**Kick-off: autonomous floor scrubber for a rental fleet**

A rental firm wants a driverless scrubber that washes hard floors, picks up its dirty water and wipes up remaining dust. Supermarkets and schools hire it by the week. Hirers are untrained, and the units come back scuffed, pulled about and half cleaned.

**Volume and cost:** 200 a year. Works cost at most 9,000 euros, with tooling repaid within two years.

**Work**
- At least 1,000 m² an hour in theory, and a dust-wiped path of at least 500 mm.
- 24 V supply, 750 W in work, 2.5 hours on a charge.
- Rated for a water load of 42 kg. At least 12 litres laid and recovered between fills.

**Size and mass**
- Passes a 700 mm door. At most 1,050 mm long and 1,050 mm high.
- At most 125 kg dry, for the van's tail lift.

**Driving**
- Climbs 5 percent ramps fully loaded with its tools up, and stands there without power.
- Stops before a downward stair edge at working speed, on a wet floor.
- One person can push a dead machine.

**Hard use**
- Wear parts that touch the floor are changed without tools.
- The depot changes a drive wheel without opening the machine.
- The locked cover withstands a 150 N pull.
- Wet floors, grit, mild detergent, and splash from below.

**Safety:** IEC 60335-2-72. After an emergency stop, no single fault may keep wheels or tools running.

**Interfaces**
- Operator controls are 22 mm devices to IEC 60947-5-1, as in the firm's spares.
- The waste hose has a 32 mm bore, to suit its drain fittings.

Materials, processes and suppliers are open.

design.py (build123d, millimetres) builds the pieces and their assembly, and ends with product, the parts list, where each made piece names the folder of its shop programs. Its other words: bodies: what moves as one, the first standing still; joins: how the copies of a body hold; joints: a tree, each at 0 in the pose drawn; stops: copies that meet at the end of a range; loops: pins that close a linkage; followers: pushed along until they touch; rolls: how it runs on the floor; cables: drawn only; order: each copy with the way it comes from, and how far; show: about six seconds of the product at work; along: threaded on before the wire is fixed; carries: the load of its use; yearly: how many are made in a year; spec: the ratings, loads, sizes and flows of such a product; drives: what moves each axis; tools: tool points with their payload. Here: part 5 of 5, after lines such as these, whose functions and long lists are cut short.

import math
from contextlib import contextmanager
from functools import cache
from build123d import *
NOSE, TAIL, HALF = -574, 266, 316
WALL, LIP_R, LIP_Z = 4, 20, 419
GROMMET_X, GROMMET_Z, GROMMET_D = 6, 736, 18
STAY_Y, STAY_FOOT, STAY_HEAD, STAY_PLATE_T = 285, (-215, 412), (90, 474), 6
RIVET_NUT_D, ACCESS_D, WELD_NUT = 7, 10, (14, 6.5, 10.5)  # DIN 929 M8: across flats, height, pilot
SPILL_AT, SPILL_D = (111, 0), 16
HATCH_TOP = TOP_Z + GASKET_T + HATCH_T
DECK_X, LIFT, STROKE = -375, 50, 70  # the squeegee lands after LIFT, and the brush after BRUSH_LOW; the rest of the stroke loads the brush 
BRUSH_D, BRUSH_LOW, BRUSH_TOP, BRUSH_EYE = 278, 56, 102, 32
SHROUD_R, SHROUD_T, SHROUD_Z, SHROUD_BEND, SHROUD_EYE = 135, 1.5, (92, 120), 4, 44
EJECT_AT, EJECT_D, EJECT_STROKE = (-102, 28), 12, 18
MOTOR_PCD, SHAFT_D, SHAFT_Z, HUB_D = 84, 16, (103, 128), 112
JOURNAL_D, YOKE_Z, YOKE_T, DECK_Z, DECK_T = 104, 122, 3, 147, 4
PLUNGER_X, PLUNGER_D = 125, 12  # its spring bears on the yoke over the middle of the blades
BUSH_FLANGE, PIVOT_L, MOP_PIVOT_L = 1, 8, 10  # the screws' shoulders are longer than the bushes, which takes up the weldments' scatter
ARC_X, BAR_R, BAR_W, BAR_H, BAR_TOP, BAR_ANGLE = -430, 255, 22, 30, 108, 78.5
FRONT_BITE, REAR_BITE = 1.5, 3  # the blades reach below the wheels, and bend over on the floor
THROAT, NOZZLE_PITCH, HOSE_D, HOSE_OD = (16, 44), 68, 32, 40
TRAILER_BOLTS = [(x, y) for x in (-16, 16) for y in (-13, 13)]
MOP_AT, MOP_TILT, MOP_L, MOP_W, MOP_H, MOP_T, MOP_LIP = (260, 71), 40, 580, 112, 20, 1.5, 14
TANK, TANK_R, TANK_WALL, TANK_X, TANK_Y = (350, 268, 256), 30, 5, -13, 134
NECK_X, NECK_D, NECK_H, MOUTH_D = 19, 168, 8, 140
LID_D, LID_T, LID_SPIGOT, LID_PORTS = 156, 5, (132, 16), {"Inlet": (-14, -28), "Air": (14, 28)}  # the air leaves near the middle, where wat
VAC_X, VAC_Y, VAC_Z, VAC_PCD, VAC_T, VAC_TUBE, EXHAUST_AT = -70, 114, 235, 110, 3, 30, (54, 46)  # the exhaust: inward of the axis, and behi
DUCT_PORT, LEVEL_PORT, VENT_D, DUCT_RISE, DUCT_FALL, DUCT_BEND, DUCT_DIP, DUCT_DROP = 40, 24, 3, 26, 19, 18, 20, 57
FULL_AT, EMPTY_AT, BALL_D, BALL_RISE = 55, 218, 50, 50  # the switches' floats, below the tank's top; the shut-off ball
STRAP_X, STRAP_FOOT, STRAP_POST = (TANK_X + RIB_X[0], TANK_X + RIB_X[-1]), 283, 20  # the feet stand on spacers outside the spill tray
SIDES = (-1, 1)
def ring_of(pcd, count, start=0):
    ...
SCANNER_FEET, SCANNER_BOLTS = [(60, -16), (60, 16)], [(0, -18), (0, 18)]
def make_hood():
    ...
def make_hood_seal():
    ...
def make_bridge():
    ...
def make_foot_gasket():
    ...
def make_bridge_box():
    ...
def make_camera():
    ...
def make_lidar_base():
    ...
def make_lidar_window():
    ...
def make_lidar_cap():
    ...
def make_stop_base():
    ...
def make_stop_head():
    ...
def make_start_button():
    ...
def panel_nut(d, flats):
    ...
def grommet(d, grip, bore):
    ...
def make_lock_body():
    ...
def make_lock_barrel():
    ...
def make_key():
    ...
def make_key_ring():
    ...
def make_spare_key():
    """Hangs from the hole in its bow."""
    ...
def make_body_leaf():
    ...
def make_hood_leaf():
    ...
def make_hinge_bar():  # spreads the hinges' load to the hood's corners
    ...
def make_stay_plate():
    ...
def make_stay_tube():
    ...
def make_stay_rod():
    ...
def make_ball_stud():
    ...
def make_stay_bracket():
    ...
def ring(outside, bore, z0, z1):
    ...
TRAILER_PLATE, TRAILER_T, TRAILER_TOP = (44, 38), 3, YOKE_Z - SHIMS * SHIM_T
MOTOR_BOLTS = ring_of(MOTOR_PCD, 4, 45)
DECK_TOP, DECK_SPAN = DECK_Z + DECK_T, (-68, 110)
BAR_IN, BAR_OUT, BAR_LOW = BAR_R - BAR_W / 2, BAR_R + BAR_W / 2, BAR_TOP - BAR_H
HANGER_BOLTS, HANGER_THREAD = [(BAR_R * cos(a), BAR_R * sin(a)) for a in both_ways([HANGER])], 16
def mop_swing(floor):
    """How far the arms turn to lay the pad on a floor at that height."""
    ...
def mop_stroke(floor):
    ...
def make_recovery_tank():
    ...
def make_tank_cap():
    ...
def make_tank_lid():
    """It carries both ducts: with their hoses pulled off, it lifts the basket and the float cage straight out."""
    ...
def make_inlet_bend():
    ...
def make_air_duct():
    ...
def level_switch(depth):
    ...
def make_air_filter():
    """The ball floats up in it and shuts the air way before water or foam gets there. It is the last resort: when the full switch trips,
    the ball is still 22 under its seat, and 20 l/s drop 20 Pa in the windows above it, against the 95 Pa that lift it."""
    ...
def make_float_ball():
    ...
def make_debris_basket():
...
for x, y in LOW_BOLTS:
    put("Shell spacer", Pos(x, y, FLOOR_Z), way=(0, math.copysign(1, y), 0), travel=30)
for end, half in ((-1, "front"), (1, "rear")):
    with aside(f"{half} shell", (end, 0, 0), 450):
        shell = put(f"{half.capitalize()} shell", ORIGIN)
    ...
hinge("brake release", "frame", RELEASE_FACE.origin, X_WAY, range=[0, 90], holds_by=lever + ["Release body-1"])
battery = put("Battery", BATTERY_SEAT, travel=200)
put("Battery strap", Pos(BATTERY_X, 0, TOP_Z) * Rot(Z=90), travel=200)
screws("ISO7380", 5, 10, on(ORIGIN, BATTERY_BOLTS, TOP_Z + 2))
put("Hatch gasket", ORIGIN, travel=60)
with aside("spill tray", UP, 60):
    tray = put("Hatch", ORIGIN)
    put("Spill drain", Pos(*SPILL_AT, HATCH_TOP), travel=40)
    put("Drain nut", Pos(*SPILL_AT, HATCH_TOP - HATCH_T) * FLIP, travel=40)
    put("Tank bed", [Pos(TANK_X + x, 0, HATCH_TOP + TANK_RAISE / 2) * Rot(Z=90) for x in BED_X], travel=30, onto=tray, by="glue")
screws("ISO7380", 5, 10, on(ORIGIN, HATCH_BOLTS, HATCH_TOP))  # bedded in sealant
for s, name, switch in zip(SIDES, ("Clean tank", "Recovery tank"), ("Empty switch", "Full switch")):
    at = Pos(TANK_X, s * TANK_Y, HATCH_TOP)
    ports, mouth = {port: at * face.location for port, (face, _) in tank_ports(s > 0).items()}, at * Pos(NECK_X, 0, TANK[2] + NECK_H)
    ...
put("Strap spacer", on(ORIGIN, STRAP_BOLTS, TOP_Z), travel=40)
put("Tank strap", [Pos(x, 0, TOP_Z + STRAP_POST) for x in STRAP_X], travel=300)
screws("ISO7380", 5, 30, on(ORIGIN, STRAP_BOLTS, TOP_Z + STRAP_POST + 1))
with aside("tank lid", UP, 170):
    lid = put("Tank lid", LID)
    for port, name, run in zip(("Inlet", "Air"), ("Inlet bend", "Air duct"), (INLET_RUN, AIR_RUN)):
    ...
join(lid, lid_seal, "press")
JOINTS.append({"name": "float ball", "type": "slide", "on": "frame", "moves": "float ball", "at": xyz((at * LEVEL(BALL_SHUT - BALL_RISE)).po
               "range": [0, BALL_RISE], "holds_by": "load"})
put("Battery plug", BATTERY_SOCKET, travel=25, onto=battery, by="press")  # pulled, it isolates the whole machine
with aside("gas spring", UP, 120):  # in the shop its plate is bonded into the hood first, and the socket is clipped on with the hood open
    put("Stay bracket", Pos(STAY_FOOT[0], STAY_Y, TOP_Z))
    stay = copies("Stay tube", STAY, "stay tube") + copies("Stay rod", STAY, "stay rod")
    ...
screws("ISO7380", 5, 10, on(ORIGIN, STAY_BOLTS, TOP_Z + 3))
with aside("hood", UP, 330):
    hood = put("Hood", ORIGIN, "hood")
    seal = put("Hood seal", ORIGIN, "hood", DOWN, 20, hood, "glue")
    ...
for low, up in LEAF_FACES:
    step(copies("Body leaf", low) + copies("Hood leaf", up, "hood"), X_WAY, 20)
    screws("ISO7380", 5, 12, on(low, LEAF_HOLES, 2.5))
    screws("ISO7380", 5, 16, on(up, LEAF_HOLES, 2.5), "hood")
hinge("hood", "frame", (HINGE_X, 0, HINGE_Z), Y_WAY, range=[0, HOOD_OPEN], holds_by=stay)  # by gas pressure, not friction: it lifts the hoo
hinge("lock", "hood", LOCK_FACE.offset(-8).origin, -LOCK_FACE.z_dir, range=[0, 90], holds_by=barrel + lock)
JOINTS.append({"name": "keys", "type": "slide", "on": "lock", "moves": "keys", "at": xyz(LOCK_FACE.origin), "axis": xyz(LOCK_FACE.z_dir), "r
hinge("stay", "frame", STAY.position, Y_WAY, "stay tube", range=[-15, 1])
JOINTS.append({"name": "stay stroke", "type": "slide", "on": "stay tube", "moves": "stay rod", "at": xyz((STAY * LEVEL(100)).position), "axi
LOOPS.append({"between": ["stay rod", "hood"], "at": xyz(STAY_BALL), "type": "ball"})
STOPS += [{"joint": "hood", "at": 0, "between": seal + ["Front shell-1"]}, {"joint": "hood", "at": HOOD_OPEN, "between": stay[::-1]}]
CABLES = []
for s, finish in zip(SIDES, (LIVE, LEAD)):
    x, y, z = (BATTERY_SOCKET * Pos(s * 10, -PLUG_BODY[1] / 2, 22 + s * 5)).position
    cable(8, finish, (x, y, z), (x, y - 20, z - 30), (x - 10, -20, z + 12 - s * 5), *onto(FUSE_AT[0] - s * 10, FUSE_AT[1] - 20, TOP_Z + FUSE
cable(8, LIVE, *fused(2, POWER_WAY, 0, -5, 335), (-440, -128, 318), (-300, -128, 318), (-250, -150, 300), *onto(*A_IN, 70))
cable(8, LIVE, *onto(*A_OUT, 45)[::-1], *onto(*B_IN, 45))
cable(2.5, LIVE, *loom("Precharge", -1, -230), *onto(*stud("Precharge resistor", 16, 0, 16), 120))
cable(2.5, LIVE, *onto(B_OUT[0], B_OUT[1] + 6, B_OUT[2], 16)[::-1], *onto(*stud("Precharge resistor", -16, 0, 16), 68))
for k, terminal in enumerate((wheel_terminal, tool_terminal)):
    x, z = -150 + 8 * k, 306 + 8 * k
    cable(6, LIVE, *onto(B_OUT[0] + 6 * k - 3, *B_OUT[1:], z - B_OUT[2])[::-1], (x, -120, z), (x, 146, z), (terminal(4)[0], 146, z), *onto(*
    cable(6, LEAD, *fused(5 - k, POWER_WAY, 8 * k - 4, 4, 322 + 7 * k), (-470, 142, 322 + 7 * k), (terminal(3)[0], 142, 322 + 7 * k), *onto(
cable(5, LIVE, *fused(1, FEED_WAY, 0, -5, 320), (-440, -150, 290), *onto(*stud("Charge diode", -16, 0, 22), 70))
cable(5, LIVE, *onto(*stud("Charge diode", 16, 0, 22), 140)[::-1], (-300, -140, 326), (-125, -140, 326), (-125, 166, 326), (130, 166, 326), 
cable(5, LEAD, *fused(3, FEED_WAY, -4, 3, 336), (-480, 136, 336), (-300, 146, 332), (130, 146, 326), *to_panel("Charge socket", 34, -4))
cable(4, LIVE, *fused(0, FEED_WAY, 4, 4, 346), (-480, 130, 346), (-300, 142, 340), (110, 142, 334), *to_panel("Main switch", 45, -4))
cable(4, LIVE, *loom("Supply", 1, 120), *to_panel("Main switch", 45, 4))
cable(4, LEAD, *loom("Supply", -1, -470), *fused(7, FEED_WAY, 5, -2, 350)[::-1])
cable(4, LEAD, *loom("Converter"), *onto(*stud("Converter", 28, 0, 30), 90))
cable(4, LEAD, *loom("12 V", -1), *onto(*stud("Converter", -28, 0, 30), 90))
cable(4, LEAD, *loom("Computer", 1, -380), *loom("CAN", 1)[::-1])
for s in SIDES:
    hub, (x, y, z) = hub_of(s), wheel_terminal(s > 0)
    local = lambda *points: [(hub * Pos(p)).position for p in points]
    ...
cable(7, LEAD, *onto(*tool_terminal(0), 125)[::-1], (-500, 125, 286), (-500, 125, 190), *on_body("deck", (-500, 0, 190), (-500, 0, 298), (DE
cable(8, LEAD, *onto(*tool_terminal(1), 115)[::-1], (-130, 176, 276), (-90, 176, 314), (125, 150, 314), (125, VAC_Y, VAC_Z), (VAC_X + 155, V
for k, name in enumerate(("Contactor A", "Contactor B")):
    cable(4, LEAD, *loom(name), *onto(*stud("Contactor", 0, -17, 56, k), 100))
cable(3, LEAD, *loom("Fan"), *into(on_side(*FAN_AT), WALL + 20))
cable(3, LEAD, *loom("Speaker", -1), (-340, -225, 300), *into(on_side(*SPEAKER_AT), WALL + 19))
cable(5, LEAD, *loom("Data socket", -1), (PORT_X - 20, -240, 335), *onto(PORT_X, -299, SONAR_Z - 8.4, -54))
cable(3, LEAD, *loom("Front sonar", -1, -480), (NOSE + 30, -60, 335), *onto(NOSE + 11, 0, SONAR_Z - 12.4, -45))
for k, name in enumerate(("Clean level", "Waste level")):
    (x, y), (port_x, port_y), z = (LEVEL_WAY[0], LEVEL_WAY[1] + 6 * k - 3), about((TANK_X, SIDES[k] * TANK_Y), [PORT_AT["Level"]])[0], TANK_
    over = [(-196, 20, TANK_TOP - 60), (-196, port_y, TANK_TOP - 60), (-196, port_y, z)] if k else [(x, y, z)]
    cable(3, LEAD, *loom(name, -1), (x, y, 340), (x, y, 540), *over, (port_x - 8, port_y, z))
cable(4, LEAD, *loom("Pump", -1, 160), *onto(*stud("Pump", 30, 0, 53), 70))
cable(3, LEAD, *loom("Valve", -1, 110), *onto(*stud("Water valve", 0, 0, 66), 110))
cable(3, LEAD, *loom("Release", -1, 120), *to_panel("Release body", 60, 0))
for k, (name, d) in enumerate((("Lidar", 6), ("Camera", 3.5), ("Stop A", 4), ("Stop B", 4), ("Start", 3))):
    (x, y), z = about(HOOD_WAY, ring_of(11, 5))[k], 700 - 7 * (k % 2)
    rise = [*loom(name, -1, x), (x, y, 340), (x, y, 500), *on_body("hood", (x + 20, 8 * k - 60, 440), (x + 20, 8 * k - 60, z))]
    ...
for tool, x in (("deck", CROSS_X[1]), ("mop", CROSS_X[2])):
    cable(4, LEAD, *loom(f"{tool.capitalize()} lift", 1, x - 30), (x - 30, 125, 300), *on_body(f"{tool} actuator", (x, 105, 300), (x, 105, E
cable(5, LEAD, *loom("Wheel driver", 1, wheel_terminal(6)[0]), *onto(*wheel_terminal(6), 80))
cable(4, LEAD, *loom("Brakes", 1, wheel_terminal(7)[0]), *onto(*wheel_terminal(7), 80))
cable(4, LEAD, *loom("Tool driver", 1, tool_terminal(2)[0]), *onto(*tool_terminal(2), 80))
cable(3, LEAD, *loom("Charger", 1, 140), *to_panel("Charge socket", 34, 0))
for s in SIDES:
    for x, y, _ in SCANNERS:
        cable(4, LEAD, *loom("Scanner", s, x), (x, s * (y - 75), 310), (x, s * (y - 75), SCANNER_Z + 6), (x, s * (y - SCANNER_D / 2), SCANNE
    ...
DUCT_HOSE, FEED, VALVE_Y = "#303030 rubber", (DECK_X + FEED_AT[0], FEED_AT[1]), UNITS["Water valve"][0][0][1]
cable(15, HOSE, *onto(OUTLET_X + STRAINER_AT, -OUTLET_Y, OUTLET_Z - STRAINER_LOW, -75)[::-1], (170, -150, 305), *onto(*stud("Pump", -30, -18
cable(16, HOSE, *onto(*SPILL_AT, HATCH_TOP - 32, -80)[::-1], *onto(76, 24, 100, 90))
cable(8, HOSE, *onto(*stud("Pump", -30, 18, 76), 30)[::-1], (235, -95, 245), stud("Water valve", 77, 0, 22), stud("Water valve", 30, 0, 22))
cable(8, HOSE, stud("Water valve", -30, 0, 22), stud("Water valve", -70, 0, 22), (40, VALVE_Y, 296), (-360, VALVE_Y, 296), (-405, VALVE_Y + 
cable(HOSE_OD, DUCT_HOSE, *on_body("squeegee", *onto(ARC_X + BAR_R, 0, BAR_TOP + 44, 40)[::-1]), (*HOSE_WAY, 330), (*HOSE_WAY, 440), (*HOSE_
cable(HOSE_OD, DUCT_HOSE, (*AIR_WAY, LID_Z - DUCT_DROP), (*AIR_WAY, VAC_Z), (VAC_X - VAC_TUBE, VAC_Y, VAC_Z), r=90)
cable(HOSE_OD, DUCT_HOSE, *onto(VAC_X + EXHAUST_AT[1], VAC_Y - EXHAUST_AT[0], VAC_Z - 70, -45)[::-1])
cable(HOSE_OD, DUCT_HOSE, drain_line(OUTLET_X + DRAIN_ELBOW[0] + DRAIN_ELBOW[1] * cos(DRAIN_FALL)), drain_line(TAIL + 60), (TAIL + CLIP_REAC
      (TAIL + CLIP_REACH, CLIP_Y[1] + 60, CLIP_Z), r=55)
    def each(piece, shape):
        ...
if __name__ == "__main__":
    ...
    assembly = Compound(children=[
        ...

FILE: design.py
        *each("Empty switch", level_switch(EMPTY_AT)),  # Empty switch
        *each("Recovery tank", make_recovery_tank()),  # Recovery tank
        *each("Full switch", level_switch(FULL_AT)),  # Full switch
        *each("Lid seal", grommet(MOUTH_D, TANK_WALL, LID_SPIGOT[0] - 1.4)),  # Lid seal
        *each("Tank lid", make_tank_lid()),  # Tank lid
        *each("Duct grommet", grommet(DUCT_PORT, LID_T, HOSE_D - 1.4)),  # Duct grommet
        *each("Tank strap", make_tank_strap()),  # Tank strap
        *each("Strap spacer", ring(12, 5.3, 0, STRAP_POST)),  # Strap spacer
        *each("Button screw M5x30", screw("ISO7380", 5, 30)),  # Button screw M5x30
        *each("Inlet bend", make_inlet_bend()),  # Inlet bend
        *each("Vacuum bracket", make_vacuum_bracket()),  # Vacuum bracket
        *each("Vacuum motor", make_vacuum_motor()),  # Vacuum motor
        *each("Button screw M5x12", screw("ISO7380", 5, 12)),  # Button screw M5x12
        *each("Debris basket", make_debris_basket()),  # Debris basket
        *each("Air duct", make_air_duct()),  # Air duct
        *each("Air filter", make_air_filter()),  # Air filter
        *each("Float ball", make_float_ball()),  # Float ball
        *each("Tank cap", make_tank_cap()),  # Tank cap
        *each("Stay bracket", make_stay_bracket()),  # Stay bracket
        *each("Stay tube", make_stay_tube()),  # Stay tube
        *each("Stay rod", make_stay_rod()),  # Stay rod
        *each("Ball stud", make_ball_stud()),  # Ball stud
        *each("Stay plate", make_stay_plate()),  # Stay plate
        *each("Hood", make_hood()),  # Hood
        *each("Hood seal", make_hood_seal()),  # Hood seal
        *each("Hinge bar", make_hinge_bar()),  # Hinge bar
        *each("Foot gasket", make_foot_gasket()),  # Foot gasket
        *each("Bridge", make_bridge()),  # Bridge
        *each("Bridge box", make_bridge_box()),  # Bridge box
        *each("Lidar base", make_lidar_base()),  # Lidar base
        *each("Lidar window", make_lidar_window()),  # Lidar window
        *each("Lidar cap", make_lidar_cap()),  # Lidar cap
        *each("Cap screw M6x12", screw("ISO4762", 6, 12)),  # Cap screw M6x12
        *each("Camera", make_camera()),  # Camera
        *each("Wide washer", ring(15, 5.3, 0, 1.2)),  # Wide washer
        *each("Lock nut M5", lock_nut(5)),  # Lock nut M5
        *each("Hood grommet", grommet(GROMMET_D, WALL, 12)),  # Hood grommet
        *each("Stop button", make_stop_base()),  # Stop button
        *each("Stop button head", make_stop_head()),  # Stop button head
        *each("Start button", make_start_button()),  # Start button
        *each("Lock body", make_lock_body()),  # Lock body
        *each("Lock nut", panel_nut(19, 22)),  # Lock nut
        *each("Lock barrel", make_lock_barrel()),  # Lock barrel
        *each("Key", make_key()),  # Key
        *each("Key ring", make_key_ring()),  # Key ring
        *each("Spare key", make_spare_key()),  # Spare key
        *each("Body leaf", make_body_leaf()),  # Body leaf
        *each("Hood leaf", make_hood_leaf()),  # Hood leaf
    ])


def made(material, finish, *names, **more):
    return {name: {"folder": name.lower().replace(" ", "_"), "material": material, "finish": finish, **more} for name in names}


def bought(what, finish, material, grams, **more):
    return {"bought": what, "finish": finish, "material": material, "grams": grams, **more}


def thread(d, pitch, z0, z1, spots=((0, 0),), male=False):
    return [{"male": male, "d": d, "pitch": pitch, "from": [x, y, z0], "to": [x, y, z1]} for x, y in spots]


STEEL, STAINLESS, ALLOY, SHEET = "mild steel S235", "stainless steel 304", "aluminium 6061-T6", "aluminium 5052-H32"
BLACK, WHITE, BLUE, RED, GLOW, ORANGE = "#18181b paint", "#e6e6e2 plastic", "#2f4c9b plastic", "#9a2533 rubber", "#bfe6ff plastic", "#e5762a plastic"
NECK = thread(22, 1.5, 0, -16, male=True)
CASTER = "twin-wheel swivel caster 75 mm, polyurethane, ball bearings, 60 kg"
SMALL_CASTER = "swivel caster 44 mm, polyurethane, 20 kg, plate tapped M4"
STATOR = "wound hub motor stator, 27 slots, 24 V 250 W"
BRAKE = "flat spring-applied holding brake 130 x 18, 24 V 10 W, 20 Nm, with rim-centred disc and cable release"
TYRE = "solid press-on tyre 250 x 72, rubber vulcanised to a steel band"
PLUNGER = "long-stroke spring plunger M12, 25 mm stroke, 20 to 45 N, stainless"
GEARMOTOR = "geared DC motor 24 V 250 W, 15:1, 200 rpm, sealed"
ACTUATOR = "linear actuator 24 V 30 W, 500 N, 70 mm, self-locking, end switches, spring tube 8 N/mm for pushing"
LIDAR_UNIT = "3D lidar, 16 lines, 12 V 10 W, Ethernet"
STOP = "emergency stop button 22 mm, 40 mm head, two break contacts 24 V 6 A"
LOCK, KEYS = "cam lock 19 mm, 16 across flats, with hook cam", "two keys on a ring"
BRUSH = "disc brush 280 mm, nylon tufts, water trough, steel plate with three studs"
EJECTOR = "spring-return push rod M12, 18 mm stroke, stainless"
RELEASE = "flanged brake release lever for two Bowden cables, with detents and switch 24 V 1 A"
SHUT_OFF = "push-on float shut-off 32 mm with mesh cage and hollow 50 mm ball"
HINGE = "stainless butt hinge 60 mm"
GAS_SPRING = "gas spring 8/18, 100 N, with eye and M6 ball stud"

product = {
    "name": "Autonomous floor scrubber",
    "yearly": 200,
    "pieces": {
        **made("ABS", WHITE, "Hood"),
        **made("ABS", BLUE, "Front shell", "Rear shell"),
        **made("acrylic", GLOW, "Front diffuser", "Rear diffuser"),
        **made("resin", GLOW, "Corner diffuser"),
        **made("steel DC01", "#e2e1da paint", "Bridge", "Bridge box"),
        **made(STEEL, BLACK, "Base plate", "Post", "Side rail", "Cross rail", "Tail rail", "Lift tower", "Actuator lug", "Mop lug", "Tail skid", "Deck plate", "Deck cheek"),
        **made("steel DC01", BLACK, "Wheel guard", "Mudguard"),
        **made(SHEET, BLACK, "Scanner roof"),
        **made(STEEL, "zinc steel", "Lift link", "Hinge bracket", "Stay plate", "Stay bracket"),
        **made(SHEET, "aluminium", "Shelf", "Battery tray", "Hatch", "Box", "Box lid"),
        **made(STAINLESS, "stainless steel", "Shroud", "Skirt band", "Yoke", "Front strap", "Rear strap", "Roller bracket", "Right roller bracket", "Mop holder", "Mop plate", "Mop loop",
               "Mop arm", "Mop lever", "Mop tube", "Mop ear", "Splash plate", "Shell bracket", "Scanner bracket", "Battery strap", "Tank strap", "Vacuum bracket", "Strike", "Caster shim"),
        **made("steel C45", "nickel", "Axle"),
        **made(ALLOY, "#1b1b20 paint", "Outer cover", "Inner cover", "Caster block"),
        **made(ALLOY, "aluminium", "Rim", "Stator carrier", "Axle block", "Brush hub", "Brush pilot", "Hinge bar"),
        **made("aluminium 6063-T6", "aluminium", "Squeegee bar"),
        **made("acetal (POM)", "#dcd8cc plastic", "Collar", "Roller", "Tank lid"),
        **made("rubber NR", RED, "Skirt", "Front blade", "Rear blade"),
        **made("rubber EPDM", "#4a4744 rubber", "Foot gasket", "Hatch gasket", "Tank bed"),
        **made("PA12", "#303030 plastic", "Nozzle", "Inlet bend", "Air duct"),
        **made("HDPE", "#d9dedd plastic", "Clean tank"),
        **made("HDPE", "#7d8488 plastic", "Recovery tank"),
        **made("FR4", "green plastic", "Control board"),
        **{name: {"bought": size, "finish": "stainless steel"} for name, size in FASTENERS.items()},
        "Clinch nut": {"bought": "CLINCH M5"},
        "Small clinch nut": {"bought": "CLINCH M4"},
        "Rivet nut": bought("rivet nut M5 x 12, flush head", "zinc steel", STEEL, 2, threads=thread(5, 0.8, -5, -12)),
        "Weld nut": bought("hexagon weld nut DIN 929 M8", BLACK, STEEL, 6, threads=thread(8, 1.25, -0.9, WELD_NUT[1])),
        "Standoff": {"bought": "STANDOFF M3x10"},
        "Brake pin": {"bought": "ISO2338 4x12"},
        "Magnet": {"bought": "MAGNET 15x5"},
        "Bearing inner ring": {"bought": "BEARING 6004"},
        "Bearing outer ring": {"bought": "BEARING 6004"},
        "Pivot screw": bought("shoulder screw ISO 7379 8 x 8, M6", "stainless steel", STAINLESS, 10, threads=thread(6, 1, -PIVOT_L, -PIVOT_L - 11, male=True)),
        "Mop screw": bought("shoulder screw ISO 7379 8 x 10, M6", "stainless steel", STAINLESS, 11, threads=thread(6, 1, -MOP_PIVOT_L, -MOP_PIVOT_L - 11, male=True)),
        "Clevis screw": bought("shoulder screw ISO 7379 8 x 30, M6", "stainless steel", STAINLESS, 18, threads=thread(6, 1, -30, -41, male=True)),
        "Hanger screw": bought("shoulder screw ISO 7379 8 x 25, M6", "stainless steel", STAINLESS, 16, threads=thread(6, 1, -25, -36, male=True)),
        "Strike pin": bought("shoulder screw ISO 7379 8 x 16, M6", "stainless steel", STAINLESS, 13, threads=thread(6, 1, -16, -27, male=True)),
        "Eccentric": bought("eccentric bush 12 x 13 for M4, 2.5 off centre, hexagon 14", "stainless steel", STAINLESS, 12),
        "Plunger body": bought(PLUNGER, "stainless steel", STAINLESS, 55, threads=thread(PLUNGER_D, 1, 0, -DECK_T, male=True)),
        "Plunger pin": bought(PLUNGER, "stainless steel", STAINLESS, 14),
        "Thumb screw": bought("knurled thumb screw M4 x 12", "stainless steel", STAINLESS, 4.5, threads=thread(4, 0.7, 0, -12, male=True)),
        "Short thumb screw": bought("knurled thumb screw M4 x 6", "stainless steel", STAINLESS, 4, threads=thread(4, 0.7, 0, -6, male=True)),
        "Long thumb screw": bought("knurled thumb screw M4 x 16", "stainless steel", STAINLESS, 5, threads=thread(4, 0.7, 0, -16, male=True)),
        "Star knob": bought("low star knob 40 mm, stainless stud M8 x 16", "black plastic", "PA6", 22, threads=thread(8, 1.25, 0, -HANGER_THREAD, male=True)),
        "Ejector body": bought(EJECTOR, "stainless steel", STAINLESS, 24, threads=thread(EJECT_D, 1, 0, -8, male=True)),
        "Ejector rod": bought(EJECTOR, "stainless steel", STAINLESS, 30),
        "Ejector nut": bought("panel nut M12 x 1", "stainless steel", STAINLESS, 5, threads=thread(EJECT_D, 1, 0, 5)),
        "Panel nut": bought("panel nut M22 x 1.5", "black plastic", "PA6", 2, threads=thread(22, 1.5, 0, 5)),
        "Lock nut": bought("cam lock nut M19 x 1", "zinc steel", STEEL, 5, threads=thread(19, 1, 0, 5)),
        "Axle key": bought("parallel key DIN 6885 8 x 7 x 28", "steel", "steel C45", 12),
        "Shaft key": bought("parallel key DIN 6885 5 x 5 x 18", "steel", "steel C45", 3),
        "Wave washer": bought("wave spring washer 20.2 x 26 x 0.3, 1.6 high when free", "steel", "spring steel", 0.5),
        "Wide washer": bought("washer ISO 7093 5.3 x 15 x 1.2", "stainless steel", STAINLESS, 1.5),
        "Thrust washer": bought("shim ring DIN 988 8 x 14 x 1", "stainless steel", STAINLESS, 0.8),
        "Spacer": bought("spacer 6.4 x 14 x 27", "stainless steel", STAINLESS, 26),
        "Strap spacer": bought("spacer 5.3 x 12 x 20", "aluminium", ALLOY, 5),
        "Shell spacer": bought("spacer 5.3 x 12 x 27", "black plastic", "PA6", 3),
        "Bush": bought("flanged polymer bush 8 x 10 x 7", "#d8c878 plastic", "acetal (POM)", 1),
        "Shaft seal": bought("lip seal 20 x 35 x 7", "black rubber", "rubber NBR", 7),
        "Lead bung": bought("cable sealing bung 11 mm, two holes", "black rubber", "rubber EPDM", 1),
        "Mop pad": bought("foam-backed microfibre mop pad 560 x 96", "#b9b2a4 foam", "foam", 90),
        "Tyre": bought(TYRE, "#1c1c1f rubber", "rubber NR", 1480),
        "Tyre band": bought(TYRE, "zinc steel", STEEL, 600),
        "Stator core": bought(STATOR, "dark grey paint", "electrical steel M270-35A", 1140),
        "Stator coil": bought(STATOR, "copper", "copper", 520),
        "Magnet ring": bought("hub motor rotor ring with 30 magnets", "steel", STEEL, 680),
        "Hall board": bought("Hall sensor and encoder board 5 V, 1024 lines", "green plastic", "FR4", 8),
        "Encoder ring": bought("magnetic encoder ring 50 x 58", "black plastic", "PA6", 10),
        "Brake body": bought(BRAKE, "zinc steel", STEEL, 900),
        "Brake disc": bought(BRAKE, "#6b5a45 plastic", "phenolic laminate", 55),
        "Caster plate": bought(CASTER, BLACK, STEEL, 330),
        "Caster fork": bought(CASTER, BLACK, STEEL, 400),
        "Caster hub": bought(CASTER, "#8c8c88 plastic", "PA6", 55),
        "Caster tread": bought(CASTER, ORANGE, "TPU", 45),
        "Small caster plate": bought(SMALL_CASTER, BLACK, STEEL, 50, threads=thread(4, 0.7, TRAILER_TOP, TRAILER_TOP - TRAILER_T, TRAILER_BOLTS)),
        "Small caster fork": bought(SMALL_CASTER, BLACK, STEEL, 55),
        "Small caster wheel": bought(SMALL_CASTER, ORANGE, "TPU", 35),
        "Brush gearmotor": bought(GEARMOTOR, "#a9adb2 paint", "aluminium A380", 3900, threads=thread(6, 1, DECK_TOP, DECK_TOP + 14, MOTOR_BOLTS)),
        "Brush shaft": bought(GEARMOTOR, "steel", "steel C45", 140, threads=thread(6, 1, SHAFT_Z[0], SHAFT_Z[0] + 14)),
        "Brush": bought(BRUSH, "#f4f3ee plastic", "PP", 750),
        "Brush plate": bought(BRUSH, "zinc steel", STEEL, 130),
        "Feed nipple": bought("bulkhead hose nipple M8", "brass", "brass C360", 10, threads=thread(8, 1.25, 0, -12, male=True)),
        "Actuator case": bought(ACTUATOR, "#b4b7ba paint", "aluminium A380", 720),
        "Actuator rod": bought(ACTUATOR, "stainless steel", STAINLESS, 130),
        "Pump": bought("diaphragm pump 24 V 20 W, 1.5 l/min, push-fit ports", "black plastic", "PP", 520),
        "Strainer": bought("strainer with screw-off bowl and shut-off cock, push fit 16 mm", "#c9d6dc plastic", "PP", 60),
        "Water valve": bought("solenoid valve 24 V 6 W, normally shut", "#25304a plastic", "PA6", 160),
        "Outlet tail": bought("spin-weld pipe stub 16 mm", "#d9dedd plastic", "HDPE", 6),
        "Drain tail": bought("spin-weld hose tail 32 mm, 30 degree elbow", "#7d8488 plastic", "HDPE", 16),
        "Lid seal": bought("pipe-to-tank seal, 132 spigot in a 140 hole", "black rubber", "rubber EPDM", 30),
        "Spill drain": bought("flat-flanged tray drain M16 with sealing face and 13 mm hose tail", "black plastic", "PP", 4, threads=thread(SPILL_D, 1.5, 0, -12, male=True)),
        "Drain nut": bought("panel nut M16 x 1.5", "black plastic", "PA6", 2, threads=thread(SPILL_D, 1.5, 0, 5)),
        "Duct grommet": bought("pipe-to-tank seal, 32 pipe in a 40 hole", "black rubber", "rubber EPDM", 8),
        "Debris basket": bought("push-on mesh debris basket 32 mm with splash shield", "#55585c plastic", "TPE", 36),
        "Empty switch": bought("float switch 24 V, 240 long, in a push-in bung", "#303030 plastic", "TPE", 40),
        "Full switch": bought("float switch 24 V, 75 long, in a push-in bung", "#303030 plastic", "TPE", 25),
        "Air filter": bought(SHUT_OFF, "#55585c plastic", "TPE", 26),
        "Float ball": bought(SHUT_OFF, "#f4f3ee plastic", "PP", 19),  # 3 mm wall
        "Tube plug": bought("ribbed end plug for round tube 20 x 2", "black plastic", "HDPE", 2),
        "Tank cap": bought("push-in tank cap 140 mm with sealing lip", "#1f4fa8 plastic", "TPE", 230),
        "Vacuum motor": bought("tangential bypass vacuum motor 24 V 300 W, 11 kPa, with inlet tube", "#26262a paint", "aluminium A380", 2100, threads=thread(5, 0.8, 0, 11, ring_of(VAC_PCD, 3, 90))),
        "Drain valve": bought("hose-end drain valve 32 mm, full bore", "black plastic", "PP", 90),
        "Hose clip": bought("snap-in pipe clip 40 mm", "black plastic", "PA6", 9),
        "Release body": bought(RELEASE, "zinc steel", "zinc", 190),
        "Release lever": bought(RELEASE, "#b02a20 plastic", "PA6", 40),
        "Battery": bought("LiFePO4 battery 25.6 V 80 Ah with protection board, thermistor, 100 A fuse and recessed socket, sealed", "#23262b plastic", "ABS", 16500),
        "Battery plug": bought("two-pole battery plug 36 V 120 A with pull handle", "#b02a20 plastic", "PC", 110),
        "Fuse block": bought("covered three-way fuse block 32 V with minus bus and fuses of 60, 20 and 10 A", "#b02a20 plastic", "PBT-GF30", 160),
        "Contactor": bought("sealed contactor 100 A with mirror contact and stud cover, coil 24 V 3 W", "#2a2a2a plastic", "PBT-GF30", 380),
        "Precharge resistor": bought("aluminium-housed resistor 47 ohm 50 W", "aluminium", ALLOY, 30),
        "Charge diode": bought("ideal diode module 60 V 30 A, potted", "#20232a paint", ALLOY, 80),
        "Drop sensor": bought("time-of-flight drop sensor 5 V 0.3 W, 20 ms, sealed, on a 15 degree foot", "black plastic", "ABS", 20),
        "Edge sensor": bought("time-of-flight drop sensor 5 V 0.3 W, 20 ms, sealed, on a 25 degree foot", "black plastic", "ABS", 20),
        "Wheel driver": bought("two-channel servo driver 24 V, 2 x 30 A peak, CAN, enable input", "#20232a paint", ALLOY, 450),
        "Tool driver": bought("two-channel DC motor driver 24 V, 2 x 30 A peak, CAN, enable input, soft start", "#20232a paint", ALLOY, 350),
        "Computer": bought("fanless computer 12 V 25 W with inertial unit and wireless module", "#3a3d42 paint", ALLOY, 950, threads=[]),
        "Converter": bought("isolated converter 24 V to 12 V 6 A", "aluminium", ALLOY, 220),
        "Main switch": bought("rotary main switch 22 mm, 24 V 10 A", "#b02a20 plastic", "PA6", 50, threads=NECK),
        "Charge socket": bought("charge socket 22 mm with cap and pilot pins, 60 V 30 A", "chrome", "zinc", 45, threads=NECK),
        "Scanner": bought("2D laser scanner 5 V 2 W, sealed to IP65", "#15151c plastic", "PC", 190, threads=thread(3, 0.5, 0, 8, SCANNER_BOLTS)),
        "Sonar": bought("twin ultrasonic sensor 5 V, sealed", "#e4e2e0 plastic", "ABS", 25),
        "Data socket": bought("twin RJ45 panel socket", "#b9b9c2 paint", "ABS", 25),
        "Speaker": bought("speaker 8 ohm 3 W", "black plastic", "ABS", 55),
        "Fan": bought("fan 70 mm 24 V 2 W", "black plastic", "PBT-GF30", 55),
        "Front light bar": bought("blue LED bar 24 V 3 W, 240 mm", GLOW, "PC", 50),
        "Rear light bar": bought("blue LED bar 24 V 4 W, 350 mm", GLOW, "PC", 70),
        "Corner light": bought("flexible blue LED strip 24 V 1.5 W", GLOW, "PVC", 10),
        "Hood seal": bought("edge seal, EPDM, 5 x 2", "black rubber", "rubber EPDM", 32),
        "Hood grommet": bought("cable grommet 18 mm", "black rubber", "rubber EPDM", 2),
        "Shelf grommet": bought("cable grommet 26 mm", "black rubber", "rubber EPDM", 2),
        "Hose grommet": bought("hose grommet 48 mm", "black rubber", "rubber EPDM", 5),
        "Box grommet": bought("cable grommet 40 mm", "black rubber", "rubber EPDM", 5),
        "Lidar base": bought(LIDAR_UNIT, "aluminium", ALLOY, 380, threads=thread(6, 1, 0, 12)),
        "Lidar window": bought(LIDAR_UNIT, "#0d2531 plastic", "PC", 330),
        "Lidar cap": bought(LIDAR_UNIT, "aluminium", ALLOY, 160),
        "Camera": bought("wide-angle camera 5 V 1 W, USB", "#0b0b0e plastic", "ABS", 70),
        "Stop button": bought(STOP, "#9b9b9b plastic", "PA6", 45, threads=NECK),
        "Stop button head": bought(STOP, "#b8282d plastic", "PA6", 15),
        "Start button": bought("push button 22 mm, 24 V 3 A", WHITE, "PA6", 25, threads=NECK),
        "Lock body": bought(LOCK, "chrome", "zinc", 30, threads=thread(19, 1, 0, -18, male=True)),
        "Lock barrel": bought(LOCK, "chrome", "zinc", 30),
        "Key": bought(KEYS, "black plastic", "nickel silver", 8),
        "Spare key": bought(KEYS, "#2b2b2b plastic", "nickel silver", 8),
        "Key ring": bought(KEYS, "chrome", "spring steel", 1),
        "Body leaf": bought(HINGE, "stainless steel", STAINLESS, 55),
        "Hood leaf": bought(HINGE, "stainless steel", STAINLESS, 45),
        "Stay tube": bought(GAS_SPRING, BLACK, STEEL, 170),
        "Stay rod": bought(GAS_SPRING, "chrome", STEEL, 100),
        "Ball stud": bought(GAS_SPRING, "stainless steel", STAINLESS, 8, threads=thread(6, 1, -WALL - STAY_PLATE_T, -WALL - 0.5, male=True)),
    },

    "bodies": BODIES,
    "joins": JOINS,
    "joints": JOINTS,
    "stops": STOPS,
    "loops": LOOPS,
    "followers": [{"joint": "plunger", "between": ["Plunger pin-1", "Yoke-1"], "toward": -1}],
    "drives": DRIVES,
    "rolls": {"along": [-1, 0, 0], "wheels": [[f"{hand(s)} wheel", f"Tyre-{k + 1}"] for k, s in enumerate(SIDES)]
              + [[f"{hand(s)} caster wheel {n}", f"Caster tread-{2 * k + n}"] for k, s in enumerate(SIDES) for n in (1, 2)]},
    "cables": CABLES,
    "order": STEPS[0],
    "tools": [{"on": "Hatch-1", "at": [TANK_X, 0, HATCH_TOP + TANK[2] / 2], "payload_kg": 42}],
    "carries": [{"on": ["Clean tank-1", "Recovery tank-1"], "newtons": 420}],
    "spec": {"grams": 98000, "volts": 24, "watts": 750, "run_hours": 2.5, "size": [None, 2 * HALF, 941],
             "flows": [{"of": "air", "in": [ARC_X + BAR_R, 0, BAR_LOW + 3], "out": [ARC_X + BAR_R, 0, BAR_TOP + 41], "bore": 15},
                       {"of": "water", "in": [*FEED, SHROUD_Z[1] + 18], "out": [*FEED, SHROUD_Z[1] - 14], "bore": 4}]},
    "show": [{"light": True, "seconds": 0.3},
             {"move": {"deck lift": BRUSH_LOW, "mop lift": mop_stroke(0), "mop holder": round(MOP_TILT - mop_swing(0), 1), "brush": -360, "left caster": 180, "right caster": 180,
                       "squeegee.slide": BRUSH_LOW - LIFT + REAR_BITE}, "seconds": 1.2},
             {"move": {"roll": 600, "brush": -2520, "squeegee.turn": 4}, "seconds": 2.2, "steady": True},
             {"move": {"deck lift": 0, "mop lift": 0, "mop holder": 0, "squeegee.turn": 0, "squeegee.slide": 0}, "seconds": 0.9},
             {"move": {"hood": 65}, "seconds": 1.4}],
}
